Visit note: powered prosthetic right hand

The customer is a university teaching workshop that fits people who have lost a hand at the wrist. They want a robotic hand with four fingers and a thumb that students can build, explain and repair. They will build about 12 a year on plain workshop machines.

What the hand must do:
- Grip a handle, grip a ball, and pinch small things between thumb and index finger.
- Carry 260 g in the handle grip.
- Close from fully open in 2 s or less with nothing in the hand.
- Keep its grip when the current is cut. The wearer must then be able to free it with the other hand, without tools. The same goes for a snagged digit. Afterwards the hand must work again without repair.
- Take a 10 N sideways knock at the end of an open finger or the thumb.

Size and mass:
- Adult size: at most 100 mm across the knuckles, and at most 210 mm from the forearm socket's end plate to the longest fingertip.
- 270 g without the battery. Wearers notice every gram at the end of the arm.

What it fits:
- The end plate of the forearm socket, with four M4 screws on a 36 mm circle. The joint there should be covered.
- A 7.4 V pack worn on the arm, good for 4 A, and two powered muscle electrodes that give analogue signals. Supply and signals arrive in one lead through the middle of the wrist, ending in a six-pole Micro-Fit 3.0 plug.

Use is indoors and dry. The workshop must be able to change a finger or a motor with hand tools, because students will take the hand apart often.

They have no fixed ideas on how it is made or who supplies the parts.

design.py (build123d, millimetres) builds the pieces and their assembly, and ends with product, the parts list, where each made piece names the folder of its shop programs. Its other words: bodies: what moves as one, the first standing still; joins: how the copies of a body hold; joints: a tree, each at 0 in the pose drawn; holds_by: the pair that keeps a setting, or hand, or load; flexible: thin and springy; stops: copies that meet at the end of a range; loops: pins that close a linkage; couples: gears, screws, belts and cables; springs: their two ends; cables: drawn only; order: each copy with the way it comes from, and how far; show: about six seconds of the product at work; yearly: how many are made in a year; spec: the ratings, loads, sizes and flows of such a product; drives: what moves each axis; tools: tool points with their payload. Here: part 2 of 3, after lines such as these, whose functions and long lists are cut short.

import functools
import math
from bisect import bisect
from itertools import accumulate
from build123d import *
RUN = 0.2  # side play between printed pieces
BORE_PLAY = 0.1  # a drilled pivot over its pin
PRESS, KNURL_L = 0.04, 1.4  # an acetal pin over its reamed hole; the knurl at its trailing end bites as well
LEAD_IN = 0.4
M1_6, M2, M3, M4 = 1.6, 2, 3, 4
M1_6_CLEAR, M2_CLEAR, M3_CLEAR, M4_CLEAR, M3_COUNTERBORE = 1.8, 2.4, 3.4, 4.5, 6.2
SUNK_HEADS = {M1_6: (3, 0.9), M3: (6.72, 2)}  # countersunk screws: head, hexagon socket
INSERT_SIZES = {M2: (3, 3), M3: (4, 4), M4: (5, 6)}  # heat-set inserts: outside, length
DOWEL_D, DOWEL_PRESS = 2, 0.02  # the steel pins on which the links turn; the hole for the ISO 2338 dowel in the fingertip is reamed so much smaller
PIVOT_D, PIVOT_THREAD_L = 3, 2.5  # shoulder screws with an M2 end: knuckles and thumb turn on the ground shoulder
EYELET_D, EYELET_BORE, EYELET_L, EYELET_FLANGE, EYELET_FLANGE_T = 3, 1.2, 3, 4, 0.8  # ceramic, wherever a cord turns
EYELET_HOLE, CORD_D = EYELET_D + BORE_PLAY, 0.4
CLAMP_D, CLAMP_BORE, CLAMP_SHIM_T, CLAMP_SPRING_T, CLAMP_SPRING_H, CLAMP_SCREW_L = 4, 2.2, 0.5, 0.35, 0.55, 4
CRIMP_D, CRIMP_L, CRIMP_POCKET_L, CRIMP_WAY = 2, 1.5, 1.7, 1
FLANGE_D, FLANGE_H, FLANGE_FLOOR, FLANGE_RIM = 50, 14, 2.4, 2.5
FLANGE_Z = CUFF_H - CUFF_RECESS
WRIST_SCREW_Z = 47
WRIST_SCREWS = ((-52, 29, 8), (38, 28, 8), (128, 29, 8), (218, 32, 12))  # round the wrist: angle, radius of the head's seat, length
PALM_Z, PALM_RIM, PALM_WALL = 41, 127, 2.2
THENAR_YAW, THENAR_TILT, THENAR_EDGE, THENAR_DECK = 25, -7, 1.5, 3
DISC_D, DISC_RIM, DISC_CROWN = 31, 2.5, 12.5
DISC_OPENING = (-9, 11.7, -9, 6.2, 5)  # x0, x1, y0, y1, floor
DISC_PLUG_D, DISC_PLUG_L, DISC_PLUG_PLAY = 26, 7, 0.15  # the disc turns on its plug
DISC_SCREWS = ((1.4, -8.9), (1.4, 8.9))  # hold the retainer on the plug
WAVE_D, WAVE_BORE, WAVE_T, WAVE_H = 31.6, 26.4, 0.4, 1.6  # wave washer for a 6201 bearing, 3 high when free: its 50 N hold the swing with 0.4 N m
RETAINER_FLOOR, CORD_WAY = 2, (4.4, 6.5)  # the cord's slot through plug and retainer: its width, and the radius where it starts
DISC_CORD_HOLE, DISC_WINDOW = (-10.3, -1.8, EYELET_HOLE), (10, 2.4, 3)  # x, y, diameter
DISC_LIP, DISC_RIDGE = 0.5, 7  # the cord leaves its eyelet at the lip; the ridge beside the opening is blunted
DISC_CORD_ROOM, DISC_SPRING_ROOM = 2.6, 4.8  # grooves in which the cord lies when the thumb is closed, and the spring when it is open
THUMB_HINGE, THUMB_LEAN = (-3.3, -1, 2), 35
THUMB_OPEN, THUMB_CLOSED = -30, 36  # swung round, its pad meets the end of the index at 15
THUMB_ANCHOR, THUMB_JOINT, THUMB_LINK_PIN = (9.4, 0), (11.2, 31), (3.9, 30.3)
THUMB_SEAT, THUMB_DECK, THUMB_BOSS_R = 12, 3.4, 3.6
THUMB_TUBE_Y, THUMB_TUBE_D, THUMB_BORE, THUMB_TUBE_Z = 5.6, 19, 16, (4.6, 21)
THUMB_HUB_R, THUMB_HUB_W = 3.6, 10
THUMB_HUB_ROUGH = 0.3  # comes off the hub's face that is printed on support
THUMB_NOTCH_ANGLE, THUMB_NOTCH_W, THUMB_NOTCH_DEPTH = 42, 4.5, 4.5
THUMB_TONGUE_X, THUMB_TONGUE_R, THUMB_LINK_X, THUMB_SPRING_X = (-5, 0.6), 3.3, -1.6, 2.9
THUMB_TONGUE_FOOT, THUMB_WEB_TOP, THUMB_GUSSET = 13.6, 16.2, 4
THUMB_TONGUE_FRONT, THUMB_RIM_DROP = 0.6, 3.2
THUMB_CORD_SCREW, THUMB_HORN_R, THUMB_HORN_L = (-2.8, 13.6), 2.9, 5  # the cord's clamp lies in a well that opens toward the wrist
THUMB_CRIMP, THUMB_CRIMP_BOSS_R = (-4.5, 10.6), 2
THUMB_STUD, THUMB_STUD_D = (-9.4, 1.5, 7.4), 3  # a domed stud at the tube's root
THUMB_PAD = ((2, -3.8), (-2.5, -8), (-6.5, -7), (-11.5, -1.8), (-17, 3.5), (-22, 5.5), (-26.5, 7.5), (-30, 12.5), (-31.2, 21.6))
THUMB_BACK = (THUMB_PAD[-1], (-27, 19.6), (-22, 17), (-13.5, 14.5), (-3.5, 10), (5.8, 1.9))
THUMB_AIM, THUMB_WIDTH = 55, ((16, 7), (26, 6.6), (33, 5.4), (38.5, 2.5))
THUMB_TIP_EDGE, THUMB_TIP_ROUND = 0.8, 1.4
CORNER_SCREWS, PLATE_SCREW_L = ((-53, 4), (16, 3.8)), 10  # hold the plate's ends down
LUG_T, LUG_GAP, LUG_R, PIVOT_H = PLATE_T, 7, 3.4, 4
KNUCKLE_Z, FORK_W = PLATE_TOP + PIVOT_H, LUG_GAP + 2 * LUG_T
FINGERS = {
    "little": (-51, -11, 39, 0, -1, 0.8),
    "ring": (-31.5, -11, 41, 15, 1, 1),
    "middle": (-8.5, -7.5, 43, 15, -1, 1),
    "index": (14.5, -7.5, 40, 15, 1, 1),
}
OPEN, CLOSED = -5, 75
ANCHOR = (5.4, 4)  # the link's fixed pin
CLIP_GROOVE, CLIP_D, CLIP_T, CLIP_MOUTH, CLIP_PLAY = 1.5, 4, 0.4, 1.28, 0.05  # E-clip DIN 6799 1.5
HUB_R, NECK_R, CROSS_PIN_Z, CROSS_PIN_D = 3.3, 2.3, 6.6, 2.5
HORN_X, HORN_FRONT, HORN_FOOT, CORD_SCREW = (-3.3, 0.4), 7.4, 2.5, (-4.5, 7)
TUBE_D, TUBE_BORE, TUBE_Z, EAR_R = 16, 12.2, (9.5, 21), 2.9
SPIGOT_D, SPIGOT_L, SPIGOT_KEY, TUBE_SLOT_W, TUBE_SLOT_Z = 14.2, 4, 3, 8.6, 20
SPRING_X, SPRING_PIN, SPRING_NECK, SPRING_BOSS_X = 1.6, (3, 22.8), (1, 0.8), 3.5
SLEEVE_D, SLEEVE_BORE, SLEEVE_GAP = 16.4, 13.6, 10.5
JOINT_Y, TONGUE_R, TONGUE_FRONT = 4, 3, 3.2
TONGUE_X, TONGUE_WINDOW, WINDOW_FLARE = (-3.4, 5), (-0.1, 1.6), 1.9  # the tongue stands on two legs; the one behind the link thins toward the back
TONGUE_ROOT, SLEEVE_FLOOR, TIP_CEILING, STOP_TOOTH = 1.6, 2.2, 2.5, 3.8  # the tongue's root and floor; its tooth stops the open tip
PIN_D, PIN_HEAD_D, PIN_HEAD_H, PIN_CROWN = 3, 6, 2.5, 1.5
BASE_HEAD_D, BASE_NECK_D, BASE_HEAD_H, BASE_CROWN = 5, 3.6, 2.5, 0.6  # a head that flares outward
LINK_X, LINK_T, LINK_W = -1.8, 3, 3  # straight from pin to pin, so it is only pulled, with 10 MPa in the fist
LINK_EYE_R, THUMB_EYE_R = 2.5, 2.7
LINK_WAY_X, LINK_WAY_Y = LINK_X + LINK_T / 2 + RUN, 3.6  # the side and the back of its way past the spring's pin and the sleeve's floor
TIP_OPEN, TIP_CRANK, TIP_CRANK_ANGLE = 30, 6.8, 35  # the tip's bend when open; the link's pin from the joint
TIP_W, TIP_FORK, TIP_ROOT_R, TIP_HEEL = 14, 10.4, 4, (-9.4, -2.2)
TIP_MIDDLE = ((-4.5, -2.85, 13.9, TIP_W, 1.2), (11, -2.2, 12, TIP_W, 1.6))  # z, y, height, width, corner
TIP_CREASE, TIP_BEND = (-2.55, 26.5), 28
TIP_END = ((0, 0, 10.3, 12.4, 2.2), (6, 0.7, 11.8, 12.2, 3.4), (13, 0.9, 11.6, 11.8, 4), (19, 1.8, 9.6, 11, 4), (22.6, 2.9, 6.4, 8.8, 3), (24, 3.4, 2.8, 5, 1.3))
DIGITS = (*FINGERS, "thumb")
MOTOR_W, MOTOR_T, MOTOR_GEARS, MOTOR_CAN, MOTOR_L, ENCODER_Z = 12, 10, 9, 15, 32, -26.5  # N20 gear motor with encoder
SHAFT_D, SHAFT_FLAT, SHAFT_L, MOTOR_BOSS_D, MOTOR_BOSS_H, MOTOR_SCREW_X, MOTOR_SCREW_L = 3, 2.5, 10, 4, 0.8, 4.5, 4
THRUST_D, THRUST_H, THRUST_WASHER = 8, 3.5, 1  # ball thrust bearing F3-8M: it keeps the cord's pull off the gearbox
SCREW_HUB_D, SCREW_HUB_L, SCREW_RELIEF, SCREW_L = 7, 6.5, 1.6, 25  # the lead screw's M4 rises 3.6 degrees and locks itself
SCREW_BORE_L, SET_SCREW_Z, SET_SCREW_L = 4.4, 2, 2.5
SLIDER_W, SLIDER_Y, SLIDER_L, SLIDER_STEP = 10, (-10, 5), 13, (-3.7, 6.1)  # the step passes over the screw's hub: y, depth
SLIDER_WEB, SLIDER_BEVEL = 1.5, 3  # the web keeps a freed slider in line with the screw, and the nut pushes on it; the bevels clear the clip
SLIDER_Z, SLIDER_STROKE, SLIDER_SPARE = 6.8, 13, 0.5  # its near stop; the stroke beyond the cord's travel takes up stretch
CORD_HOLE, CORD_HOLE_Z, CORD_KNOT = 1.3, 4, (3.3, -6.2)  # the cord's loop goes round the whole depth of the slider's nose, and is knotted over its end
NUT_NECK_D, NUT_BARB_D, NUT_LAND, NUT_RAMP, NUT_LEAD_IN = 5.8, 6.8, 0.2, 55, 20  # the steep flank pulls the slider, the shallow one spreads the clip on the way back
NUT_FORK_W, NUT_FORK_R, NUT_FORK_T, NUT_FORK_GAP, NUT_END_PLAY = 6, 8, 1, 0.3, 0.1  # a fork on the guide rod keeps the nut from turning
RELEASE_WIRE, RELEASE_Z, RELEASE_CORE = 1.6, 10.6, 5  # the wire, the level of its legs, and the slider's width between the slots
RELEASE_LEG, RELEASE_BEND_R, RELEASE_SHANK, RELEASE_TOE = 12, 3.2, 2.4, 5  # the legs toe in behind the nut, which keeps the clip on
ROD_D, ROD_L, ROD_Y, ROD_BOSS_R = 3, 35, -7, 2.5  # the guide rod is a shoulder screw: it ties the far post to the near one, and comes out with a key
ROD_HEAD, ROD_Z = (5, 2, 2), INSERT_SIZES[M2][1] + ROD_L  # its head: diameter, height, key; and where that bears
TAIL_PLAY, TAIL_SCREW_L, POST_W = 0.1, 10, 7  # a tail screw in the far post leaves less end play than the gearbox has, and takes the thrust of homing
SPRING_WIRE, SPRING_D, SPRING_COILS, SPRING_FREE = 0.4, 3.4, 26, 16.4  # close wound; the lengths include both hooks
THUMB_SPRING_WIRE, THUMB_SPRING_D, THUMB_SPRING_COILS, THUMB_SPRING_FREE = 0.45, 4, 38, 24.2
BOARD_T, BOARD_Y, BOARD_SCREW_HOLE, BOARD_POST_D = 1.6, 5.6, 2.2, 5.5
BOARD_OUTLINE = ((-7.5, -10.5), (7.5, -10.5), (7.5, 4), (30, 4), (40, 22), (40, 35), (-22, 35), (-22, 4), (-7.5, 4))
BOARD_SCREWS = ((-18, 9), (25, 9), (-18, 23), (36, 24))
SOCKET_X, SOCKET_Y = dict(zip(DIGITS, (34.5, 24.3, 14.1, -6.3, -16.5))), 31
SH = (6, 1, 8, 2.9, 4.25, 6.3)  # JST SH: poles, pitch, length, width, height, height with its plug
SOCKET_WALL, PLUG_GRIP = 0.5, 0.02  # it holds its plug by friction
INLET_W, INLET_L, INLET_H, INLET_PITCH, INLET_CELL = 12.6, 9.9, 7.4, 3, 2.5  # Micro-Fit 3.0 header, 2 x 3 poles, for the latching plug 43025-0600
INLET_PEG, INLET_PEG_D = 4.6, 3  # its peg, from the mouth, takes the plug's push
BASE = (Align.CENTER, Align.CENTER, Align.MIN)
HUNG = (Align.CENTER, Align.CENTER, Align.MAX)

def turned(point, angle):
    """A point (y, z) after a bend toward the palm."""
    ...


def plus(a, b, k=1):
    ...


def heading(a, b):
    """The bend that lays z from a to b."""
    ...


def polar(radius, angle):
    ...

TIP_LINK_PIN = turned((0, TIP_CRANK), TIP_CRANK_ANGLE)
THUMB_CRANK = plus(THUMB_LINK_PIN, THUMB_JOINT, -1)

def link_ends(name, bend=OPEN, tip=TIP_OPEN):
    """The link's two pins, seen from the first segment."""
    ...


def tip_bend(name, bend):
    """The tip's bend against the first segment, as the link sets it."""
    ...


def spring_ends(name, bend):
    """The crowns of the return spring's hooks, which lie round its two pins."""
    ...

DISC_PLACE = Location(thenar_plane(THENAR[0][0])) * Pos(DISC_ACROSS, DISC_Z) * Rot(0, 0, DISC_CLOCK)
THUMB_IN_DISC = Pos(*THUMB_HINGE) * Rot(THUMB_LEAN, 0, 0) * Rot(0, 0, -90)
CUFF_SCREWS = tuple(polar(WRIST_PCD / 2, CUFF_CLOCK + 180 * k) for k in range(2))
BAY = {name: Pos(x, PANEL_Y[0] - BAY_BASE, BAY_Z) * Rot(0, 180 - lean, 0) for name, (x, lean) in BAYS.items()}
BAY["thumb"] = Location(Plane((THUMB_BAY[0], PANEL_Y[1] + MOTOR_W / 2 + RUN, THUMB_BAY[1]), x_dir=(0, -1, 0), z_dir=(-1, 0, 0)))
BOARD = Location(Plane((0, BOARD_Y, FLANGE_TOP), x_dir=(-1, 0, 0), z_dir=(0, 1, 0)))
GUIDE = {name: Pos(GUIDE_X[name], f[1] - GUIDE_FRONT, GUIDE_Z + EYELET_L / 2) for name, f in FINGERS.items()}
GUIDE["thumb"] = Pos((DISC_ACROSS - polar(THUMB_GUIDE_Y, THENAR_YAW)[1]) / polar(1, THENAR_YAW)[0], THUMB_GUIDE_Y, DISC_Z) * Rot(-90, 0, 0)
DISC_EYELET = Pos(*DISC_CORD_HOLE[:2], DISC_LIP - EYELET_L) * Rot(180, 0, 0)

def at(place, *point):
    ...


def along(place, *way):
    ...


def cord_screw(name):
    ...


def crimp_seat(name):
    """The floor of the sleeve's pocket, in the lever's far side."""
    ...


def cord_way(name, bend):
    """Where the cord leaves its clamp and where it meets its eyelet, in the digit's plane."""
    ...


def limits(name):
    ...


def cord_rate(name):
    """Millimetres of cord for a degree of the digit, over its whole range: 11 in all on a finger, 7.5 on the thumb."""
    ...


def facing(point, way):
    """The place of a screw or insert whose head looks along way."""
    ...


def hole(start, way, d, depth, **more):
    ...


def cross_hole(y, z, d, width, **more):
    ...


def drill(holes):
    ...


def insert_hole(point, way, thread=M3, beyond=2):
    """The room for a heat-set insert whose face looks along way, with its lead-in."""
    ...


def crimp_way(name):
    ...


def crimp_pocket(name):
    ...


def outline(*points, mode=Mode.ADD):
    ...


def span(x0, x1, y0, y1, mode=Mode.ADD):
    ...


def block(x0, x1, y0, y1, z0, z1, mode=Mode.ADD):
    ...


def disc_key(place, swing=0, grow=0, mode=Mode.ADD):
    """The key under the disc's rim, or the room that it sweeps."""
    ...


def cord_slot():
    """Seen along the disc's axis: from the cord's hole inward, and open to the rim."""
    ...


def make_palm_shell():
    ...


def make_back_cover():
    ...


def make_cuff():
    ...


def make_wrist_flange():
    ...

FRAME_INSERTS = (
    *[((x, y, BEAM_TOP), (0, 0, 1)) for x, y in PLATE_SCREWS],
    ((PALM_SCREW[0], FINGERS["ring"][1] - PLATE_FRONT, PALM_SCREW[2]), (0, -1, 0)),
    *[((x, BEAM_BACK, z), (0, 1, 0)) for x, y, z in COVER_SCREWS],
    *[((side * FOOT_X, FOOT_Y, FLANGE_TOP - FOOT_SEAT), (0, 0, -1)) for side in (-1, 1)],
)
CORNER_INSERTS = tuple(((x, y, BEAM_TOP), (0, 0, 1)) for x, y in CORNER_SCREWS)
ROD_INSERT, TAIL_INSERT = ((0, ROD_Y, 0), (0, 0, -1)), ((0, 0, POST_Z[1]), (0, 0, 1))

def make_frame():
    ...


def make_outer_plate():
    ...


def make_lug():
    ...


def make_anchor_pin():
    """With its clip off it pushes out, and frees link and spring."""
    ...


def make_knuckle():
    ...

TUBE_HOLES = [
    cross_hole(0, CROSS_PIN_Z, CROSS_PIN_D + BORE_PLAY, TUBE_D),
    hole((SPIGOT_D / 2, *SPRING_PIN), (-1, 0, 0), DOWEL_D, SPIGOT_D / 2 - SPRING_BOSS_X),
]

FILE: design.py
def make_finger_tube():
    top = TUBE_Z[1] + SPIGOT_L
    with BuildPart() as tube:
        with BuildSketch(Plane.XZ):
            outline((TUBE_BORE / 2, CROSS_PIN_Z - EAR_R), (TUBE_D / 2, CROSS_PIN_Z - EAR_R), (TUBE_D / 2, TUBE_Z[1]), (SPIGOT_D / 2, TUBE_Z[1]),
                    (SPIGOT_D / 2, top - 0.2), (SPIGOT_D / 2 - 0.2, top), (TUBE_BORE / 2, top))
        revolve(axis=Axis.Z)
        with BuildSketch(Plane.YZ):  # leaves the two ears
            span(-TUBE_D, TUBE_D, 0, TUBE_Z[0])
            span(-EAR_R, EAR_R, CROSS_PIN_Z, TUBE_Z[0], Mode.SUBTRACT)
            with Locations((0, CROSS_PIN_Z)):
                Circle(EAR_R, mode=Mode.SUBTRACT)
        extrude(amount=TUBE_D, both=True, mode=Mode.SUBTRACT)
        block(-TUBE_BORE / 2, TUBE_BORE / 2, -TUBE_D, TUBE_D, 0, TUBE_Z[0], Mode.SUBTRACT)
        with BuildSketch(Plane.XZ) as slot:  # room for link and spring
            span(-TUBE_SLOT_W / 2, TUBE_SLOT_W / 2, 0, TUBE_SLOT_Z)
            fillet(slot.vertices().group_by(Axis.Y)[-1], 1)
        extrude(amount=-TUBE_D, mode=Mode.SUBTRACT)
        block(-TUBE_D, TUBE_D, TUBE_BORE / 2 + 0.1, TUBE_D, 0, TUBE_SLOT_Z - 1, Mode.SUBTRACT)  # blunts the slot's edges
        with BuildSketch(Plane.XY.offset(top)):  # boss for the spring's pin
            Circle(SPIGOT_D / 2 - 0.2)
            span(SPRING_BOSS_X, TUBE_D, SPRING_PIN[0] - 2.4, TUBE_D, Mode.INTERSECT)
        extrude(amount=-2 * (top - SPRING_PIN[1]))
        block(-SPIGOT_KEY / 2, SPIGOT_KEY / 2, -TUBE_D, 0, TUBE_Z[1], top, Mode.SUBTRACT)  # the sleeve's key sets the middle joint parallel to the knuckle
        drill(TUBE_HOLES)
    return tube.part


def sleeve_holes(name):
    return [hole((TONGUE_X[1], JOINT_Y, FINGERS[name][2] - TUBE_Z[1]), (-1, 0, 0), PIN_D + 2 * BORE_PLAY, TONGUE_X[1] - TONGUE_X[0])]


def sleeve(name):
    joint = FINGERS[name][2] - TUBE_Z[1]
    top, socket, root = joint - SLEEVE_GAP, SPIGOT_D / 2 + RUN / 2, SPIGOT_L + RUN
    with BuildPart() as part:
        with BuildSketch(Plane.YZ.offset(TONGUE_X[0])):  # the tongue that carries the middle joint
            with Locations((JOINT_Y, joint)):
                Circle(TONGUE_R)
            chin = (JOINT_Y - TONGUE_R * math.sqrt(0.5), joint - TONGUE_R * math.sqrt(0.5))
            waist = (TONGUE_FRONT, chin[1] + chin[0] - TONGUE_FRONT)
            outline((TONGUE_ROOT, root), (SLEEVE_D / 2, root), (SLEEVE_D / 2, top), (JOINT_Y + TONGUE_R, joint), chin, waist, (TONGUE_ROOT, top))
            face = TIP_CEILING - RUN / 2
            outline(*[plus((JOINT_Y, joint), turned(p, TIP_OPEN)) for p in ((0, 0), (0, face), (STOP_TOOTH, face), (STOP_TOOTH, face - 1), turned((TONGUE_R, -1), -TIP_OPEN))])
        extrude(amount=TONGUE_X[1] - TONGUE_X[0])
        with BuildSketch():  # the window between its legs
            left, right = TONGUE_WINDOW
            outline((left, 0), (right, 0), (right, SLEEVE_D / 2), (left - WINDOW_FLARE, SLEEVE_D / 2), (left, LINK_WAY_Y))
        extrude(amount=waist[1], mode=Mode.SUBTRACT)
        with BuildSketch(Plane.XY.offset(root)):  # a floor leads its load into the wall
            Circle(SLEEVE_D / 2)
        extrude(amount=SLEEVE_FLOOR)
        with BuildSketch(Plane.YZ.offset(LINK_WAY_X)):  # the link's way
            outline((-SLEEVE_D, root), (LINK_WAY_Y, root), waist, (-SLEEVE_D, waist[1]))
        extrude(amount=-SLEEVE_D, mode=Mode.SUBTRACT)
        Cylinder(SLEEVE_D / 2 - 0.1, 2 * joint, align=BASE, mode=Mode.INTERSECT)
        with BuildSketch(Plane.XZ):
            outline((socket, 0), (SLEEVE_D / 2, 0), (SLEEVE_D / 2, top - 0.3), (SLEEVE_D / 2 - 0.3, top), (SLEEVE_BORE / 2, top), (SLEEVE_BORE / 2, root + socket - SLEEVE_BORE / 2), (socket, root))
        revolve(axis=Axis.Z)
        with BuildSketch(Plane.XZ.offset(TUBE_BORE / 2)) as key:
            span((BORE_PLAY - SPIGOT_KEY) / 2, (SPIGOT_KEY - BORE_PLAY) / 2, RUN, root + 1)
            chamfer(key.vertices().group_by(Axis.Y)[0], LEAD_IN)
        extrude(amount=socket - TUBE_BORE / 2 + RUN)
        drill(sleeve_holes(name))
    return part.part


def make_little_sleeve():
    return sleeve("little")


def make_ring_sleeve():
    return sleeve("ring")


def make_middle_sleeve():
    return sleeve("middle")


def make_index_sleeve():
    return sleeve("index")


def link_holes(name):
    ends, d = ((THUMB_ANCHOR, THUMB_LINK_PIN), PIN_D + 2 * BORE_PLAY) if name == "thumb" else (link_ends(name), DOWEL_D + BORE_PLAY)
    return [hole((*plus(p, ends[0], -1), LINK_T), (0, 0, -1), d, LINK_T) for p in ends]


def link(name):
    """Lies flat, with its anchor at the origin."""
    holes = link_holes(name)
    ends = [h["at"][:2] for h in holes]
    with BuildPart() as part:
        with BuildSketch():
            SlotCenterPoint(plus((0, 0), ends[1], 0.5), ends[1], LINK_W)
            with Locations(*ends):
                Circle(THUMB_EYE_R if name == "thumb" else LINK_EYE_R)
        extrude(amount=LINK_T)
        drill(holes)
    return part.part


def make_little_link():
    return link("little")


def make_ring_link():
    return link("ring")


def make_middle_link():
    return link("middle")


def make_index_link():
    return link("index")


TIP_HOLES = [cross_hole(0, 0, PIN_D, TIP_W, ream=PIN_D), cross_hole(*TIP_LINK_PIN, DOWEL_D - DOWEL_PRESS, TIP_W, ream=DOWEL_D - DOWEL_PRESS)]


def tip_end(length):
    return Pos(0, TIP_CREASE[0], TIP_CREASE[1] * length) * Rot(TIP_BEND, 0, 0)


def fingertip(length):
    """About its joint; length scales both phalanges."""
    closed = max(tip_bend(name, CLOSED) for name in FINGERS)
    stem = lambda y, z: turned((y, z), -closed)  # a point of the sleeve, seen from the closed tip
    crease = Plane(tip_end(length))
    with BuildPart() as tip:
        for flat, sections in ((True, [(Plane.XY, r) for r in TIP_MIDDLE] + [(crease, TIP_END[0])]), (False, [(crease, r) for r in TIP_END])):
            for plane, (z, y, high, wide, corner) in sections:
                with BuildSketch(plane.offset(z * length if z > 0 else z)):
                    with Locations((0, y)):
                        RectangleRounded(wide, high, corner)
            loft(ruled=flat)
        with BuildSketch(Plane.YZ):  # the root: round behind the joint, with a heel in front
            outline((10, 0), (0, 0), (-0.9, -TIP_ROOT_R + 0.1), TIP_HEEL, (-12, TIP_HEEL[1] + 2), (-12, -8), (10, -8))
            Circle(TIP_ROOT_R, mode=Mode.SUBTRACT)
        extrude(amount=TIP_W, both=True, mode=Mode.SUBTRACT)
        front = TONGUE_FRONT - JOINT_Y - 0.3
        with BuildSketch(Plane.YZ.offset(-TIP_FORK / 2)):  # the fork
            outline(stem(front, 0), stem(front, -15), (-14, -8), (-1, -8))
            Circle(TIP_ROOT_R - 0.3, mode=Mode.SUBTRACT)
        extrude(amount=TIP_FORK, mode=Mode.SUBTRACT)
        with BuildSketch(Plane.YZ.offset(TONGUE_X[0] - RUN)):  # room for the tongue
            Circle(TONGUE_R + 0.4)
            outline((8, TIP_CEILING), (0, TIP_CEILING), stem(front, 0), stem(front, -3), stem(TONGUE_ROOT - JOINT_Y - 0.3, -SLEEVE_GAP), stem(front, -15), (-14, -8), (8, -8))
        extrude(amount=TIP_FORK / 2 - TONGUE_X[0] + RUN, mode=Mode.SUBTRACT)
        with BuildSketch(Plane.YZ.offset(LINK_X)):  # and for the link
            with Locations(TIP_LINK_PIN):
                Circle(half := LINK_EYE_R + 0.4)
            outline(*[plus(TIP_LINK_PIN, turned(p, -a)) for p, a in (((-half, 0), closed + 4), ((-half, -14), closed + 4), ((half, -14), TIP_OPEN - 6), ((half, 0), TIP_OPEN - 6))])
            SlotCenterPoint(plus((0, 0), TIP_LINK_PIN, 0.5), TIP_LINK_PIN, LINK_W)  # open to the tongue's room
        extrude(amount=LINK_T / 2 + 0.3, both=True, mode=Mode.SUBTRACT)
        with Locations(Rot(-closed, 0, 0) * Pos(0, -JOINT_Y, 0.3 - SLEEVE_GAP)):  # relief for the sleeve's rim in the fist
            Cylinder(SLEEVE_D / 2 + 0.2, 6, align=HUNG, mode=Mode.SUBTRACT)
        drill(TIP_HOLES)
    return tip.part


def make_fingertip():
    return fingertip(FINGERS["index"][5])


def make_little_fingertip():
    return fingertip(FINGERS["little"][5])


# Acetal pins: shank, its length, head, the head at its root, its height and its crown
PINS = {
    "joint pin": (PIN_D + PRESS, TIP_W, PIN_HEAD_D, PIN_HEAD_D, PIN_HEAD_H, PIN_CROWN),
    "headed base pin": (CROSS_PIN_D + PRESS, TUBE_D - 0.5, BASE_HEAD_D, BASE_NECK_D, BASE_HEAD_H, BASE_CROWN),
    "plain base pin": (CROSS_PIN_D + PRESS, TUBE_D - 0.5, 0, 0, 0, 0),
    "thumb pin": (PIN_D + PRESS, 2 * THUMB_WIDTH[0][1] + 1.4, 0, 0, 0, 0),
}


def pin(name):
    d, length, head, neck, high, crown = PINS[name]
    with BuildPart() as part:
        Cylinder(d / 2, length, align=HUNG)
        chamfer(part.edges().filter_by(GeomType.CIRCLE).sort_by(Axis.Z)[: 1 if head else 2], LEAD_IN)
        if head:
            with BuildSketch(Plane.XZ) as side:
                outline((0, 0), (neck / 2, 0), (head / 2, high - crown - RUN), (head / 2, high), (0, high))
                fillet(side.vertices().group_by(Axis.Y)[-1].sort_by(Axis.X)[-1], crown)
            revolve(axis=Axis.Z)
    return part.part


def make_joint_pin():
    return pin("joint pin")


def make_headed_base_pin():
    return pin("headed base pin")


def make_plain_base_pin():
    return pin("plain base pin")


def make_thumb_pin():
    return pin("thumb pin")


# ---- Thumb
THUMB_SCREWS, THUMB_SCREW_L = ((0, 0), THUMB_ANCHOR), 20
DISC_HOLES = [hole(at(THUMB_IN_DISC, -THUMB_SEAT, y, z), along(THUMB_IN_DISC, 1, 0, 0), PIVOT_D, THUMB_SCREW_L + 7) for y, z in THUMB_SCREWS]
THUMB_INSERTS = tuple(THUMB_IN_DISC * Pos(THUMB_SCREW_L - THUMB_SEAT + INSERT_SIZES[M2][1], y, z) * Rot(0, 90, 0) for y, z in THUMB_SCREWS)  # melted in from the plug's side

def make_thumb_disc():
    side = Plane(THUMB_IN_DISC * Location(Plane.YZ))
    x0, x1, y0, y1, floor = DISC_OPENING
    with BuildPart() as disc:
        with BuildSketch(Plane.XZ):
            with Locations((0, DISC_RIM)):
                Ellipse(DISC_D / 2, DISC_CROWN - DISC_RIM)
            span(0, DISC_D, DISC_RIM, DISC_D, Mode.INTERSECT)
            span(0, DISC_D / 2, 0, DISC_RIM)
        revolve(axis=Axis.Z)
        with BuildSketch(Plane.YZ):  # the deck, square to the thumb, over which it swings
            deck = lambda y: THUMB_HINGE[2] + (THUMB_DECK + (y - THUMB_HINGE[1]) * math.sin(math.radians(THUMB_LEAN))) / math.cos(math.radians(THUMB_LEAN))
            outline((-DISC_D, deck(-DISC_D)), (y1, deck(y1)), (y1, DISC_D), (-DISC_D, DISC_D))
            span(-DISC_D, DISC_D, -DISC_D, DISC_RIM - 0.2, Mode.SUBTRACT)
        extrude(amount=DISC_D, both=True, mode=Mode.SUBTRACT)
        with BuildSketch(Plane.XY.offset(floor)) as opening:  # the opening
            span(x0, x1, y0, y1 + RUN)
            fillet(opening.vertices(), 1.5)
        extrude(amount=DISC_CROWN, mode=Mode.SUBTRACT)
        Cylinder(DISC_PLUG_D / 2, DISC_PLUG_L, align=HUNG)
        chamfer(disc.faces().sort_by(Axis.Z)[0].edges(), LEAD_IN)
        disc_key(Location())
        with BuildSketch(side):  # bosses for the hinge and anchor screws
            with Locations(*THUMB_SCREWS):
                Circle(THUMB_BOSS_R)
        extrude(amount=-THUMB_SEAT)
        with BuildSketch(side.offset(-THUMB_SEAT)):
            with Locations(*THUMB_SCREWS):
                Circle(M3_COUNTERBORE / 2)
        extrude(amount=-6, mode=Mode.SUBTRACT)
        with BuildSketch(side):  # room for the hub, the link and the spring
            reach = THUMB_HUB_R + 0.4
            outline((-reach, -reach), (THUMB_ANCHOR[0] + reach, -reach), (THUMB_ANCHOR[0] + reach, 10), (-reach - 9, 10), (-reach, -2.2))
        extrude(amount=THUMB_HUB_W / 2 + RUN, both=True, mode=Mode.SUBTRACT)
        drill([hole((x, y, -DISC_PLUG_L), (0, 0, 1), d, DISC_PLUG_L + DISC_CROWN) for x, y, d in (DISC_CORD_HOLE, DISC_WINDOW)])
        x, y, d = DISC_CORD_HOLE
        with BuildSketch(Plane.XY.offset(DISC_LIP - EYELET_L)):
            add(cord_slot())
        extrude(amount=-DISC_PLUG_L, mode=Mode.SUBTRACT)
        block(x, THUMB_HINGE[0], y - d / 2, y + d / 2, DISC_LIP, DISC_CROWN, Mode.SUBTRACT)
        block(x1 - 1.5, DISC_D, -DISC_D, y1 + 2, DISC_RIDGE, DISC_CROWN, Mode.SUBTRACT)
        cord_line = (x, y, DISC_LIP), at(THUMB_IN_DISC, HORN_X[1] + CORD_D / 2, *cord_way("thumb", THUMB_CLOSED)[0])
        spring_line = [at(THUMB_IN_DISC, THUMB_SPRING_X, *end) for end in (THUMB_ANCHOR, turned(THUMB_JOINT, THUMB_OPEN))]
        drill([hole(a, plus(b, a, -1), room, math.dist(a, b)) for (a, b), room in ((cord_line, DISC_CORD_ROOM), (spring_line, DISC_SPRING_ROOM))])
        for x, y in DISC_SCREWS:
            insert_hole((x, y, -DISC_PLUG_L), (0, 0, -1), M3, 1)
        drill(DISC_HOLES)
    return disc.part


def make_thumb_retainer():
    """A cup over the plug's end, about the disc's origin. Screwed home, its rim holds the wave washer at its working height."""
    floor, rim, bore = -DISC_PLUG_L - RETAINER_FLOOR, -THENAR_DECK - WAVE_H, DISC_PLUG_D / 2 + RUN / 2
    with BuildPart() as cup:
        with BuildSketch(Plane.XZ) as wall:
            outline((0, floor), (WAVE_D / 2, floor), (WAVE_D / 2, rim), (bore, rim), (bore, -DISC_PLUG_L), (0, -DISC_PLUG_L))
            chamfer(wall.vertices().group_by(Axis.Y)[0].sort_by(Axis.X)[-1], RETAINER_FLOOR)
        revolve(axis=Axis.Z)
        with BuildSketch(Plane.XY.offset(floor)):
            add(cord_slot())
            Circle(bore - 1, mode=Mode.INTERSECT)
            with Locations(*DISC_SCREWS):
                Circle(M3_CLEAR / 2)
        extrude(amount=RETAINER_FLOOR, mode=Mode.SUBTRACT)
    return cup.part


THUMB_SEGMENT_HOLES = [
    cross_hole(0, 0, PIVOT_D + BORE_PLAY, THUMB_HUB_W),
    hole((THUMB_TONGUE_X[0], *THUMB_JOINT), (1, 0, 0), PIN_D + 2 * BORE_PLAY, THUMB_TONGUE_X[1] - THUMB_TONGUE_X[0]),
    crimp_way("thumb"),
]


def make_thumb_segment():
    low, high = THUMB_TUBE_Z
    rise, back = lambda bend: math.tan(math.radians(abs(bend))), THUMB_TUBE_Y + THUMB_TUBE_D / 2
    with BuildPart() as segment:
        with BuildSketch(Plane.YZ.offset(THUMB_TONGUE_X[0])):  # the tongue that carries the tip
            with Locations(THUMB_JOINT):
                Circle(THUMB_TONGUE_R)
            y, z = THUMB_JOINT
            outline((y - THUMB_TONGUE_FRONT, THUMB_TONGUE_FOOT), (back, THUMB_TONGUE_FOOT), (back, high), (y + THUMB_TONGUE_R, z), (y - 2.3, z - 2.3), (y - THUMB_TONGUE_FRONT, z - 4))
        extrude(amount=THUMB_TONGUE_X[1] - THUMB_TONGUE_X[0])
        web, foot, front = THUMB_LINK_X - LINK_T / 2 - 0.5, low + 0.5, y - THUMB_TONGUE_FRONT
        with BuildSketch(Plane.YZ.offset(web)):  # a web beside the link ties its foot to the neck and the wall, under the notches
            outline((-THUMB_HUB_R, foot + THUMB_HUB_R * rise(THUMB_CLOSED)), (0, foot), (back, foot + back * rise(THUMB_OPEN)), (back, THUMB_WEB_TOP), (-THUMB_HUB_R, THUMB_WEB_TOP))
        extrude(amount=-THUMB_TUBE_D / 2)
        with BuildSketch(Plane.YZ.offset(web)):  # a gusset fills the corner between the two
            outline((front - THUMB_GUSSET, THUMB_WEB_TOP), (front, THUMB_WEB_TOP), (front, THUMB_WEB_TOP + THUMB_GUSSET))
        extrude(amount=THUMB_TONGUE_X[0] - web)
        with BuildSketch(Plane.YZ.offset(-THUMB_HUB_W / 2)):  # hub and neck
            rear, top = plus(THUMB_CORD_SCREW, (THUMB_HORN_R, THUMB_HORN_R + 1))
            Circle(THUMB_HUB_R)
            outline((-THUMB_HUB_R, 0), (THUMB_HUB_R, 0), (THUMB_HUB_R - 1, top / 2), (rear, top), (-THUMB_HUB_R, top))
        extrude(amount=THUMB_HUB_W - THUMB_HUB_ROUGH)
        block(0, THUMB_TUBE_D, -THUMB_HUB_R, rear + 1, top / 2, top)  # a web behind the clamp's well
        with BuildSketch(Plane.XY.offset(foot)):  # all stay inside the tube's round
            Rectangle(60, 60)
            with Locations((0, THUMB_TUBE_Y)):
                Circle(THUMB_TUBE_D / 2 - 0.2, mode=Mode.SUBTRACT)
        extrude(amount=40, mode=Mode.SUBTRACT)
        with BuildPart() as tube:
            with Locations((0, THUMB_TUBE_Y, 0)):
                Cylinder(THUMB_TUBE_D / 2, high, align=BASE)
                Cylinder(THUMB_BORE / 2, high, align=BASE, mode=Mode.SUBTRACT)
            with BuildSketch(Plane.YZ):  # its foot is a vee, to swing over the disc
                outline((-10, low + 10 * rise(THUMB_CLOSED)), (0, low), (20, low + 20 * rise(THUMB_OPEN)), (20, -1), (-10, -1))
                outline((-6, high - THUMB_RIM_DROP), (4, high), (-6, high))  # its rim is lower under the closed tip
            extrude(amount=THUMB_TUBE_D, both=True, mode=Mode.SUBTRACT)
            for bend in (THUMB_OPEN, THUMB_CLOSED):  # and is cut back below, where the disc's rim stops it
                with Locations(Rot(-bend, 0, 0) * THUMB_IN_DISC.inverse() * Pos(0, 0, DISC_RIM + RUN)):
                    Box(80, 80, 20, align=HUNG, mode=Mode.SUBTRACT)
            for side in (-1, 1):  # two notches in its rim
                with BuildSketch(Plane((0, THUMB_TUBE_Y, high), x_dir=(0, 0, 1), z_dir=(*polar(1, 180 + side * THUMB_NOTCH_ANGLE), 0))):
                    SlotOverall(2 * THUMB_NOTCH_DEPTH, THUMB_NOTCH_W)
                extrude(amount=THUMB_TUBE_D, mode=Mode.SUBTRACT)
        with BuildSketch(Plane.YZ.offset(HORN_X[1])):  # the cord's lever, and the well for its clamp and the key
            with Locations(THUMB_CORD_SCREW):
                RectangleRounded(2 * THUMB_HORN_R, 2 * THUMB_HORN_R, THUMB_HORN_R / 2)
            with Locations(THUMB_CRIMP):
                Circle(THUMB_CRIMP_BOSS_R)
        extrude(amount=-THUMB_HORN_L)
        crimp_pocket("thumb")
        drill([hole((HORN_X[1], *THUMB_CORD_SCREW), (1, 0, 0), CLAMP_D + 2 * RUN, THUMB_TUBE_D / 2)])
        insert_hole((HORN_X[1], *THUMB_CORD_SCREW), (1, 0, 0), M2, 0.7)
        with BuildPart() as stud:
            with Locations(facing(THUMB_STUD, (-1, 0, 0))):
                Cylinder(THUMB_STUD_D / 2, THUMB_STUD_D - RUN, align=HUNG)
            fillet(stud.faces().sort_by(Axis.X)[0].edges(), THUMB_STUD_D / 4)
        drill(THUMB_SEGMENT_HOLES)
    return segment.part


THUMB_TIP_HOLES = [cross_hole(y, z, PIN_D, 2 * THUMB_WIDTH[0][1], ream=PIN_D) for y, z in ((0, 0), THUMB_CRANK)]


def make_thumb_tip():
    closed, opened = tip_bend("thumb", THUMB_CLOSED), tip_bend("thumb", THUMB_OPEN)
    stem = lambda y, z, bend: turned((y, z), -bend)
    with BuildPart() as tip:
        with BuildSketch(Plane.YZ) as profile:
            with BuildLine():
                Spline(*THUMB_PAD)
                Spline(*THUMB_BACK)
                Line(THUMB_BACK[-1], THUMB_PAD[0])
            make_face()
            fillet(profile.vertices(), THUMB_TIP_ROUND)
        extrude(amount=THUMB_WIDTH[0][1], both=True)
        with BuildSketch(Plane(Rot(THUMB_AIM - 90, 0, 0) * Rot(0, 0, 180))):  # it narrows toward its end
            with BuildLine():
                flank = [(w, s) for s, w in THUMB_WIDTH]
                Spline(*flank, tangents=((0, 1), (-0.6, 0.8)))
                Polyline(flank[-1], (10, flank[-1][1]), (10, flank[0][1]), flank[0])
            make_face()
            mirror(about=Plane.YZ)
        extrude(amount=20, both=True, mode=Mode.SUBTRACT)
        flanks = [f for f in tip.faces() if abs(f.normal_at().X) > 0.8]
        fillet([e for f in flanks for e in f.edges() if e.bounding_box().size.X < 6 and sum(e in g.edges() for g in flanks) == 1], THUMB_TIP_EDGE)
        with BuildSketch(Plane.YZ.offset(THUMB_TONGUE_X[0] - RUN)):  # room for the tongue
            Circle(THUMB_TONGUE_R + 0.4)
            outline(stem(-1.4, 0, closed), stem(-1.4, -14, closed), (6, -14), stem(4.8, -14, opened), stem(3.7, 0, opened))
        extrude(amount=THUMB_TONGUE_X[1] - THUMB_TONGUE_X[0] + 2 * RUN, mode=Mode.SUBTRACT)
        with BuildSketch(Plane.YZ.offset(THUMB_TONGUE_X[1])):  # for the spring
            Circle(THUMB_SPRING_D / 2 + 0.9)
            outline(stem(-2.5, 0, closed + 7), stem(-2.5, -14, closed + 7), (6, -14), stem(2.5, -14, opened), stem(2.5, 0, opened))
            with Locations(plus(THUMB_CRANK, stem(2, 0, closed))):  # open to the link's pin
                SlotCenterToCenter(4, PIN_D + 2 * RUN, rotation=-closed)
        extrude(amount=THUMB_SPRING_X + THUMB_SPRING_D / 2 + 0.3 - THUMB_TONGUE_X[1], mode=Mode.SUBTRACT)
        with BuildSketch(Plane.YZ.offset(THUMB_TONGUE_X[1])):  # and for the link, open to the spring's room
            with Locations(THUMB_CRANK):
                Circle(THUMB_EYE_R + 0.5)
            outline(*[plus(THUMB_CRANK, stem(*p)) for p in ((-2.4, 0, closed), (-2.4, -12, closed), (2.4, -12, opened - 14), (2.4, 0, opened - 14))])
            outline(THUMB_CRANK, plus(THUMB_CRANK, (0, 2.2)), (0, 2.2), (0, -2.2))
        extrude(amount=THUMB_LINK_X - LINK_T / 2 - 0.3 - THUMB_TONGUE_X[1], mode=Mode.SUBTRACT)
        drill(THUMB_TIP_HOLES)
    return tip.part


def make_thumb_link():
    return link("thumb")


# ---- Drives
def drill_point(start, way, d):
    with Locations(facing(start, way)):
        Cone(d / 2, 0, 0.3 * d, align=BASE, mode=Mode.SUBTRACT)


SCREW_CORE, SCREW_PILOT = M4 - 1, (SHAFT_D - RUN, SCREW_BORE_L + 0.6)  # the relief's diameter; the drill before the reamer, and its depth
SET_SCREW_HOLES = [hole((0, -SCREW_HUB_D / 2, SET_SCREW_Z), (0, 1, 0), M2, (SCREW_HUB_D - SHAFT_D) / 2 + 0.4, tap=M2)]


def make_lead_screw():
    """Its hub stands on the thrust bearing, and a set screw holds it on the flat of the motor's shaft."""
    hub, core, neck = SCREW_HUB_D / 2, SCREW_CORE / 2, SCREW_HUB_L + SCREW_RELIEF
    with BuildPart() as screw:
        with BuildSketch(Plane.XZ):
            outline((0, 0), (hub, 0), (hub, SCREW_HUB_L), (core, SCREW_HUB_L), (core, neck), (M4 / 2, neck), (M4 / 2, SCREW_L - M4 / 2 + core), (core, SCREW_L), (0, SCREW_L))
        revolve(axis=Axis.Z)
        drill([hole((0, 0, 0), (0, 0, 1), SHAFT_D, SCREW_BORE_L), hole((0, 0, 0), (0, 0, 1), *SCREW_PILOT), *SET_SCREW_HOLES])
        drill_point((0, 0, SCREW_PILOT[1]), (0, 0, 1), SCREW_PILOT[0])
        Cone(SHAFT_D / 2 + RUN, 0, SHAFT_D / 2 + RUN, align=BASE, mode=Mode.SUBTRACT)
    return screw.part


SLIDER_FLANK = ((SLIDER_W / 2 - SLIDER_BEVEL, SLIDER_Y[0]), (SLIDER_W / 2, SLIDER_Y[0] + SLIDER_BEVEL), (SLIDER_W / 2, SLIDER_Y[1]))
SLIDER_SECTION = (*SLIDER_FLANK, *[(-x, y) for x, y in SLIDER_FLANK[::-1]])
SLIDER_FLOOR, SLIDER_BORE, SLIDER_WEB_BORE = SLIDER_STEP[1] + SLIDER_WEB, NUT_BARB_D + RUN, M4 + RUN
SLIDER_SLOT = (RELEASE_Z - RELEASE_WIRE / 2 - BORE_PLAY, RELEASE_Z + RELEASE_WIRE / 2)
SLIDER_HOLES = [hole((side * CORD_KNOT[0], SLIDER_STEP[0], CORD_HOLE_Z), (0, -1, 0), CORD_HOLE, SLIDER_STEP[0] - SLIDER_Y[0]) for side in (-1, 1)]


def make_slider():
    """It rides on the guide rod, and the nut pulls it by the release clip. The cord is tied through one of its small holes, so a slack cord has nothing to come off."""
    with BuildPart() as slider:
        with BuildSketch():
            outline(*SLIDER_SECTION)
        extrude(amount=SLIDER_L)
        block(-SLIDER_W, SLIDER_W, SLIDER_STEP[0], SLIDER_Y[1], 0, SLIDER_STEP[1], Mode.SUBTRACT)
        drill([hole((0, 0, SLIDER_FLOOR), (0, 0, 1), SLIDER_BORE, SLIDER_L), hole((0, 0, 0), (0, 0, 1), SLIDER_WEB_BORE, SLIDER_L), hole((0, ROD_Y, 0), (0, 0, 1), ROD_D + BORE_PLAY, SLIDER_L)])
        for side in (-1, 1):
            block(side * RELEASE_CORE / 2, side * SLIDER_W, *SLIDER_Y, *SLIDER_SLOT, Mode.SUBTRACT)
        drill(SLIDER_HOLES)
    return slider.part


NUT_FORK_Z = SLIDER_L + NUT_FORK_GAP
NUT_Z = (SLIDER_FLOOR + NUT_END_PLAY, NUT_FORK_Z + NUT_FORK_T)
NUT_RAMP_FOOT = RELEASE_Z - RELEASE_WIRE / 2 * math.tan(math.radians(NUT_RAMP / 2))
NUT_CREST = NUT_RAMP_FOOT - (NUT_BARB_D - NUT_NECK_D) / 2 / math.tan(math.radians(NUT_RAMP))
NUT_NOSE_D = NUT_BARB_D - 2 * (NUT_CREST - NUT_LAND - NUT_Z[0]) * math.tan(math.radians(NUT_LEAD_IN))


def make_drive_nut():
    """About the slider's origin. It keeps its place on the screw when the slider is pulled off it, so the encoder keeps its datum. Thread and barb are greased."""
    neck, barb = NUT_NECK_D / 2, NUT_BARB_D / 2
    with BuildPart() as nut:
        with BuildSketch(Plane.XZ):
            outline((0, NUT_Z[0]), (NUT_NOSE_D / 2, NUT_Z[0]), (barb, NUT_CREST - NUT_LAND), (barb, NUT_CREST), (neck, NUT_RAMP_FOOT), (neck, NUT_FORK_Z), (0, NUT_FORK_Z))
        revolve(axis=Axis.Z)
        with BuildSketch(Plane.XY.offset(NUT_FORK_Z)):
            SlotCenterPoint((0, -NUT_FORK_R), (0, 0), NUT_FORK_W)
            Circle(NUT_FORK_R, mode=Mode.INTERSECT)
            SlotCenterPoint((0, -NUT_FORK_R), (0, ROD_Y + RUN), ROD_D + RUN, mode=Mode.SUBTRACT)
        extrude(amount=NUT_FORK_T)
        drill([hole((0, 0, 0), (0, 0, 1), M4, NUT_Z[1])])
    return nut.part


RELEASE_BOW_Y = SLIDER_Y[0] - RELEASE_WIRE / 2
RELEASE_WAY = (*polar(1, 90 + RELEASE_TOE), 0)  # along a leg, toward its tip
RELEASE_BOW_R = ((NUT_NECK_D + RELEASE_WIRE) / 2 + RELEASE_BOW_Y * RELEASE_WAY[0]) / RELEASE_WAY[1]
RELEASE_TIP = plus((RELEASE_BOW_R, RELEASE_BOW_Y, RELEASE_Z), RELEASE_WAY, RELEASE_BEND_R + RELEASE_LEG)


def release_clip():
    """About the slider's origin: two legs, and a bow that is folded down onto the slider's front."""
    knee = plus(RELEASE_TIP, RELEASE_WAY, -RELEASE_LEG)
    top, foot = ((RELEASE_BOW_R, RELEASE_BOW_Y, RELEASE_Z - RELEASE_BEND_R - drop) for drop in (0, RELEASE_SHANK))
    with BuildPart() as clip:
        with BuildLine() as path:
            Line(RELEASE_TIP, knee)
            TangentArc(top, knee, tangent=(0, 0, 1))
            Line(top, foot)
            TangentArc(foot, (0, RELEASE_BOW_Y, foot[2] - RELEASE_BOW_R), tangent=(0, 0, -1))
            mirror(about=Plane.YZ)
        with BuildSketch(Plane(RELEASE_TIP, z_dir=RELEASE_WAY)):
            Circle(RELEASE_WIRE / 2)
        sweep(path=path.wire())
    return clip.part


def make_release_clip():
    return release_clip()


def make_thumb_release_clip():
    return release_clip()


def spring_length(name):
    return math.dist(*spring_ends(name, 0 if name == "thumb" else FINGERS[name][3]))


def spring(name, d, wire):
    with BuildPart() as part:
        with BuildSketch():
            Circle(d / 2)
            Circle(d / 2 - wire, mode=Mode.SUBTRACT)
        extrude(amount=spring_length(name))
    return part.part


def make_finger_spring():
    return spring("index", SPRING_D, SPRING_WIRE)


def make_little_spring():
    return spring("little", SPRING_D, SPRING_WIRE)


def make_thumb_spring():
    return spring("thumb", THUMB_SPRING_D, THUMB_SPRING_WIRE)


def board_sketch():
    with BuildSketch() as board:
        outline(*BOARD_OUTLINE)
        fillet(board.vertices(), 1)
    return board.sketch


def make_controller():
    with BuildPart() as board:
        extrude(board_sketch(), BOARD_T)
        drill([hole((x, y, 0), (0, 0, 1), BOARD_SCREW_HOLE, BOARD_T) for x, y in BOARD_SCREWS])
        drill([hole((0, BOARD_OUTLINE[0][1] + INLET_PEG, 0), (0, 0, 1), INLET_PEG_D, BOARD_T)])
    return board.part


# ---- Bought parts
def make_motor():
    back = -MOTOR_GEARS - MOTOR_CAN
    with BuildPart() as motor:
        for z, thick in ((0, 1.5), (1 - MOTOR_GEARS, 1), (ENCODER_Z + 0.5, 1)):  # the gearbox's two plates, and the encoder's board
            block(-MOTOR_W / 2, MOTOR_W / 2, -MOTOR_T / 2, MOTOR_T / 2, z - thick, z)
        with Locations(*[(side * (MOTOR_W / 2 - 1.1), side * (1.1 - MOTOR_T / 2)) for side in (-1, 1)]):
            Cylinder(1, MOTOR_GEARS, align=HUNG)
        with BuildSketch(Plane.XY.offset(back)):
            Circle(MOTOR_W / 2)
            Rectangle(2 * MOTOR_W, MOTOR_T, mode=Mode.INTERSECT)
        extrude(amount=MOTOR_CAN)
        for d, z0, z1 in ((5.8, -MOTOR_GEARS, -5), (MOTOR_BOSS_D, 0, MOTOR_BOSS_H), (5, 3 - MOTOR_L, back), (7.6, -MOTOR_L, 3 - MOTOR_L)):  # gears, boss, rear bearing, magnet
            with Locations((0, 0, z0)):
                Cylinder(d / 2, z1 - z0, align=BASE)
        Cylinder(SHAFT_D / 2 + 0.03, 4, mode=Mode.SUBTRACT)
        drill([hole((side * MOTOR_SCREW_X, 0, 0), (0, 0, -1), M1_6, 1.5) for side in (-1, 1)])
    return motor.part


def make_motor_shaft():
    with BuildPart() as shaft:
        with Locations((0, 0, -4.5)):
            Cylinder(SHAFT_D / 2, SHAFT_L + 4.5, align=BASE)
            Cylinder(3.3, 2.8, align=BASE)  # the last gear
        block(-SHAFT_D, SHAFT_D, -SHAFT_D, SHAFT_D / 2 - SHAFT_FLAT, MOTOR_BOSS_H + RUN, SHAFT_L, Mode.SUBTRACT)
    return shaft.part


def make_thrust_seat():
    return ring(THRUST_D, SHAFT_D + RUN, THRUST_WASHER, BASE)


def make_thrust_race():
    """The shaft's washer with its cage of balls."""
    with BuildPart() as race:
        with Locations((0, 0, THRUST_H)):
            Cylinder(THRUST_D / 2 - RUN / 2, THRUST_WASHER, align=HUNG)
            Cylinder(THRUST_D / 2 - 3 * RUN, THRUST_H - THRUST_WASHER, align=HUNG)
            Cylinder(SHAFT_D / 2, THRUST_H, align=HUNG, mode=Mode.SUBTRACT)
    return race.part


def make_eyelet():
    with BuildPart() as eyelet:
        with BuildSketch(Plane.XZ) as wall:
            span(EYELET_BORE / 2, EYELET_D / 2, -EYELET_L, 0)
            span(EYELET_BORE / 2, EYELET_FLANGE / 2, 0, EYELET_FLANGE_T)
            fillet(wall.vertices().group_by(Axis.X)[0], 0.7)
        revolve(axis=Axis.Z)
    return eyelet.part


def make_wave_washer():
    wave = (WAVE_H - WAVE_T) / 2
    edge = lambda d: Edge.make_spline([(*polar(d / 2, 10 * k), wave + polar(wave, 30 * k)[0]) for k in range(36)], periodic=True)
    with BuildPart() as washer:
        extrude(Face.make_surface_from_curves(edge(WAVE_BORE), edge(WAVE_D)), WAVE_T, dir=(0, 0, 1))
    return washer.part


def board_socket(poles, pitch, length, width, height, mated):
    with BuildPart() as socket:
        Box(length, width, height, align=BASE)
        block(SOCKET_WALL - length / 2, length / 2 - SOCKET_WALL, SOCKET_WALL - width / 2, width / 2 - SOCKET_WALL, 1.5, height, Mode.SUBTRACT)
        block(-(poles - 1) * pitch / 2 + 0.5, (poles - 1) * pitch / 2 - 0.5, 0, width, height - 1.5, height, Mode.SUBTRACT)  # keyway
    return socket.part


def board_plug(poles, pitch, length, width, height, mated):
    with BuildPart() as plug:
        wall = SOCKET_WALL - PLUG_GRIP
        block(wall - length / 2, length / 2 - wall, wall - width / 2, width / 2 - wall, 1.5, mated)
        block(-(poles - 1) * pitch / 2 + 0.6, (poles - 1) * pitch / 2 - 0.6, 0, width / 2, height - 1, mated)  # key
    return plug.part


def make_motor_socket():
    return board_socket(*SH)


def make_motor_plug():
    return board_plug(*SH)


def make_inlet_socket():
    """Lies on the board, its mouth at y = 0."""
    with BuildPart() as socket:
        block(-INLET_W / 2, INLET_W / 2, 0, INLET_L, 0, INLET_H)
        with BuildSketch(Plane.XZ):
            with Locations((0, INLET_H / 2)):
                with GridLocations(INLET_PITCH, INLET_PITCH, 3, 2):
                    Rectangle(INLET_CELL, INLET_CELL)
        extrude(amount=-0.7 * INLET_L, mode=Mode.SUBTRACT)
        with BuildSketch(Plane.YZ):  # the ramp for the plug's latch
            outline((0.5, INLET_H), (3, INLET_H + 1.4), (3, INLET_H))
        extrude(amount=0.7, both=True)
        with Locations((0, INLET_PEG, 0)):
            Cylinder(INLET_PEG_D / 2 - BORE_PLAY / 2, BOARD_T + 1, align=HUNG)
    return socket.part


def hexagon_socket(top, key, depth):
    with BuildSketch(Plane.XY.offset(top)) as socket:
        RegularPolygon(key / 2, 6, major_radius=False)
    extrude(socket.sketch, -depth, mode=Mode.SUBTRACT)


@functools.cache
def cap_screw(d, length):
    """ISO 4762."""
    head, key = {M2: (3.8, 1.5), M3: (5.5, 2.5)}[d]
    with BuildPart() as screw:
        Cylinder(head / 2, d, align=BASE)
        chamfer(screw.edges().sort_by(Axis.Z)[-1], 0.1 * d)
        Cylinder(d / 2, length, align=HUNG)
        chamfer(screw.edges().sort_by(Axis.Z)[0], 0.12 * d)
        hexagon_socket(d, key, 0.55 * d)
    return screw.part


@functools.cache
def shoulder_screw(length):
    with BuildPart() as screw:
        add(cap_screw(PIVOT_D, length))
        with Locations((0, 0, -length)):
            Cylinder(M2 / 2, PIVOT_THREAD_L, align=HUNG)
    return screw.part


def make_guide_rod():
    head, high, key = ROD_HEAD
    with BuildPart() as rod:
        Cylinder(head / 2, high, align=BASE)
        Cylinder(ROD_D / 2, ROD_L, align=HUNG)
        Cylinder(M2 / 2, ROD_L + PIVOT_THREAD_L, align=HUNG)
        chamfer(rod.edges().sort_by(Axis.Z)[0], 0.12 * M2)
        hexagon_socket(high, key, 0.7 * high)
    return rod.part


@functools.cache
def sunk_screw(d, length):
    head, key = SUNK_HEADS[d]
    with BuildPart() as screw:
        Cone(d / 2, head / 2, (head - d) / 2, align=HUNG)
        Cylinder(d / 2, length, align=HUNG)
        chamfer(screw.edges().sort_by(Axis.Z)[0], 0.1 * d)
        hexagon_socket(0, key, 0.4 * d)
    return screw.part


def grub_screw(d, length):
    """ISO 4026."""
    with BuildPart() as screw:
        Cylinder(d / 2, length, align=HUNG)
        chamfer(screw.edges().sort_by(Axis.Z)[0], 0.12 * d)
        hexagon_socket(0, {M2: 0.9, M3: 1.5}[d], d / 2)
    return screw.part


def make_anchor_clip():
    with BuildPart() as clip:
        with BuildSketch():
            Circle(CLIP_D / 2)
            Circle(CLIP_GROOVE / 2, mode=Mode.SUBTRACT)
            span(-CLIP_MOUTH / 2, CLIP_MOUTH / 2, -CLIP_D, 0, Mode.SUBTRACT)
        extrude(amount=CLIP_T)
    return clip.part


def make_cord_stop():
    return ring(CRIMP_D, CORD_D, CRIMP_L, BASE)


def make_clamp_shim():
    return ring(CLAMP_D, CLAMP_BORE, CLAMP_SHIM_T, BASE)


def make_clamp_washer():
    with BuildPart() as washer:
        with BuildSketch(Plane.XZ):
            outline((CLAMP_D / 2, 0), (CLAMP_D / 2, CLAMP_SPRING_T), (CLAMP_BORE / 2, CLAMP_SPRING_H), (CLAMP_BORE / 2, CLAMP_SPRING_H - CLAMP_SPRING_T))
        revolve(axis=Axis.Z)
    return washer.part


def make_knuckle_nut():
    """ISO 4035 M2: it locks on the screw's shoulder, and doesn't squeeze the lugs."""
    with BuildPart() as nut:
        with BuildSketch():
            RegularPolygon(2, 6, major_radius=False, rotation=30)
            Circle(M2 / 2, mode=Mode.SUBTRACT)
        extrude(amount=1)
    return nut.part


def make_plate_screw():
    """ISO 7380 M3."""
    with BuildPart() as screw:
        with BuildSketch(Plane.XZ):
            with BuildLine():
                Polyline((1.15, 1.65), (0, 1.65), (0, -PLATE_SCREW_L), (1.15, -PLATE_SCREW_L), (M3 / 2, 0.35 - PLATE_SCREW_L), (M3 / 2, 0), (2.85, 0), (2.85, 0.25))
                RadiusArc((2.85, 0.25), (1.15, 1.65), -3)
            make_face()
        revolve(axis=Axis.Z)
        hexagon_socket(1.65, 2, 1)
    return screw.part


def ring(outer, bore, length, align):
    with BuildPart() as part:
        Cylinder(outer / 2, length, align=align)
        Cylinder(bore / 2, length, align=align, mode=Mode.SUBTRACT)
    return part.part


def make_insert(thread=M3):
    return ring(INSERT_SIZES[thread][0], thread, INSERT_SIZES[thread][1], HUNG)


def dowel(d, length):
    """ISO 2338."""
    with BuildPart() as part:
        Cylinder(d / 2, length, align=BASE)
        chamfer(part.edges().filter_by(GeomType.CIRCLE), 0.1 * d)
    return part.part


def make_spring_pin():
    """DIN 1469 grooved pin: the spring's loop lies in its neck."""
    with BuildPart() as pin:
        add(dowel(DOWEL_D, SPRING_PIN_L))  # its three grooves are left out
        with BuildSketch(Plane.XY.offset(SPRING_X - LINK_WAY_X)):
            Circle(DOWEL_D)
            Circle(SPRING_NECK[0] / 2, mode=Mode.SUBTRACT)
        extrude(amount=SPRING_NECK[1] / 2, both=True, mode=Mode.SUBTRACT)
    return pin.part


# ---- Where the pieces stand
FLAT = Location(Plane.YZ)  # a flat piece, stood along the finger
TO_X = Rot(0, 90, 0)
BEND = {**{name: f[3] for name, f in FINGERS.items()}, "thumb": 0}
ROOT = {**{name: Pos(f[0], f[1], KNUCKLE_Z) for name, f in FINGERS.items()}, "thumb": DISC_PLACE * THUMB_IN_DISC}
SEGMENT = {name: ROOT[name] * Rot(BEND[name], 0, 0) for name in DIGITS}

TIP = {name: SEGMENT[name] * Pos(0, *(THUMB_JOINT if name == "thumb" else (JOINT_Y, FINGERS[name][2]))) * Rot(tip_bend(name, BEND[name]), 0, 0) for name in DIGITS}
SLIDER = {name: BAY[name] * Pos(0, 0, SLIDER_Z + SLIDER_SPARE + cord_rate(name) * (BEND[name] - limits(name)[0])) for name in DIGITS}
SOCKET = {name: BOARD * Pos(x, SOCKET_Y, BOARD_T) for name, x in SOCKET_X.items()}
PIVOT = {name: ROOT[name] * Rot(0, 90 * f[4], 0) for name, f in FINGERS.items()}  # z toward the screw's head
CLAMP = {name: SEGMENT[name] * Pos(HORN_X[1], *cord_screw(name)) * TO_X for name in DIGITS}
CRIMP = {name: SEGMENT[name] * facing(crimp_seat(name), (-1, 0, 0)) for name in DIGITS}
ANCHOR_PIN = {name: Pos(0, *ANCHOR) * PIVOT[name] * Pos(0, 0, FORK_W / 2) for name in FINGERS}
LINK_PIN_L, SPRING_PIN_L = 12, 6


def link_place(name):
    if name == "thumb":
        return ROOT[name] * Pos(THUMB_LINK_X - LINK_T / 2, *THUMB_ANCHOR) * FLAT
    top = at(ROOT[name].inverse() * TIP[name], 0, *TIP_LINK_PIN)[1:]
    return ROOT[name] * Pos(LINK_X - LINK_T / 2, *ANCHOR) * Rot(heading(ANCHOR, top) - heading(*link_ends(name)), 0, 0) * FLAT


def spring_place(name):
    ends = spring_ends(name, BEND[name])
    return ROOT[name] * Pos(THUMB_SPRING_X if name == "thumb" else SPRING_X, *ends[0]) * Rot(heading(*ends), 0, 0) * Rot(0, 0, 90)


def lug_place(name, side):
    return ROOT[name] * Pos(side * (LUG_GAP + LUG_T) / 2 - LUG_T / 2, 0, 0) * FLAT


def wrist_place(angle, radius):
    return facing((*polar(radius, angle), WRIST_SCREW_Z), (*polar(1, angle), 0))


# Inserts: where each stands, and the piece that it is melted into
INSERTS = (
    *[(BAY[name] * facing(*TAIL_INSERT), "Frame-1") for name in DIGITS],
    *[(facing((x, y, FLANGE_Z), (0, 0, -1)), "Wrist flange-1") for x, y in CUFF_SCREWS],
    *[(wrist_place(angle, FLANGE_D / 2 - 0.1), "Wrist flange-1") for angle, seat, length in WRIST_SCREWS],
    *[(facing(point, way), "Frame-1") for point, way in FRAME_INSERTS],
    *[(DISC_PLACE * facing((x, y, -DISC_PLUG_L), (0, 0, -1)), "Thumb disc-1") for x, y in DISC_SCREWS],
)
SMALL_INSERTS = (
    *[(CLAMP[name], f"Knuckle-{k + 1}") for k, name in enumerate(FINGERS)],
    (CLAMP["thumb"], "Thumb segment-1"),
    *[(BOARD * Pos(x, y), "Frame-1") for x, y in BOARD_SCREWS],
    *[(facing(point, way), "Frame-1") for point, way in CORNER_INSERTS],
    *[(place * facing(*ROD_INSERT), "Frame-1") for place in BAY.values()],
    *[(DISC_PLACE * place, "Thumb disc-1") for place in THUMB_INSERTS],
)
EYELETS = (*[(place, "Frame-1") for place in GUIDE.values()], (DISC_PLACE * DISC_EYELET, "Thumb disc-1"))

if __name__ == "__main__":
    lug, knuckle, tube, long_tip = make_lug(), make_knuckle(), make_finger_tube(), make_fingertip()
    joint_pin, headed_pin, plain_pin, thumb_pin = make_joint_pin(), make_headed_base_pin(), make_plain_base_pin(), make_thumb_pin()
    anchor_pin, link_pin, spring_pin, finger_spring = make_anchor_pin(), dowel(DOWEL_D, LINK_PIN_L), make_spring_pin(), make_finger_spring()
    motor, shaft, thrust_seat, race = make_motor(), make_motor_shaft(), make_thrust_seat(), make_thrust_race()
    lead_screw, set_screw, slider, rod, eyelet = make_lead_screw(), grub_screw(M2, SET_SCREW_L), make_slider(), make_guide_rod(), make_eyelet()
    tail_screw, clip, shim, clamp_washer = grub_screw(M3, TAIL_SCREW_L), make_anchor_clip(), make_clamp_shim(), make_clamp_washer()
    insert, small_insert, arm_insert, plate_screw, nut = make_insert(), make_insert(M2), make_insert(M4), make_plate_screw(), make_knuckle_nut()
    drive_nut, finger_clip, cord_stop = make_drive_nut(), make_release_clip(), make_cord_stop()
    motor_socket, motor_plug = make_motor_socket(), make_motor_plug()
    LONG = ("ring", "middle", "index")
    assembly = Compound(children=[
        Pos(0, 0, 0) * make_cuff(),  # Cuff-1
        Pos(0, 0, FLANGE_Z) * make_wrist_flange(),  # Wrist flange-1
        Pos(0, 0, 0) * make_frame(),  # Frame-1
        Pos(0, 0, 0) * make_palm_shell(),  # Palm shell-1
        Pos(0, 0, 0) * make_back_cover(),  # Back cover-1
        Pos(0, 0, PALM_RIM) * make_outer_plate(),  # Outer plate-1
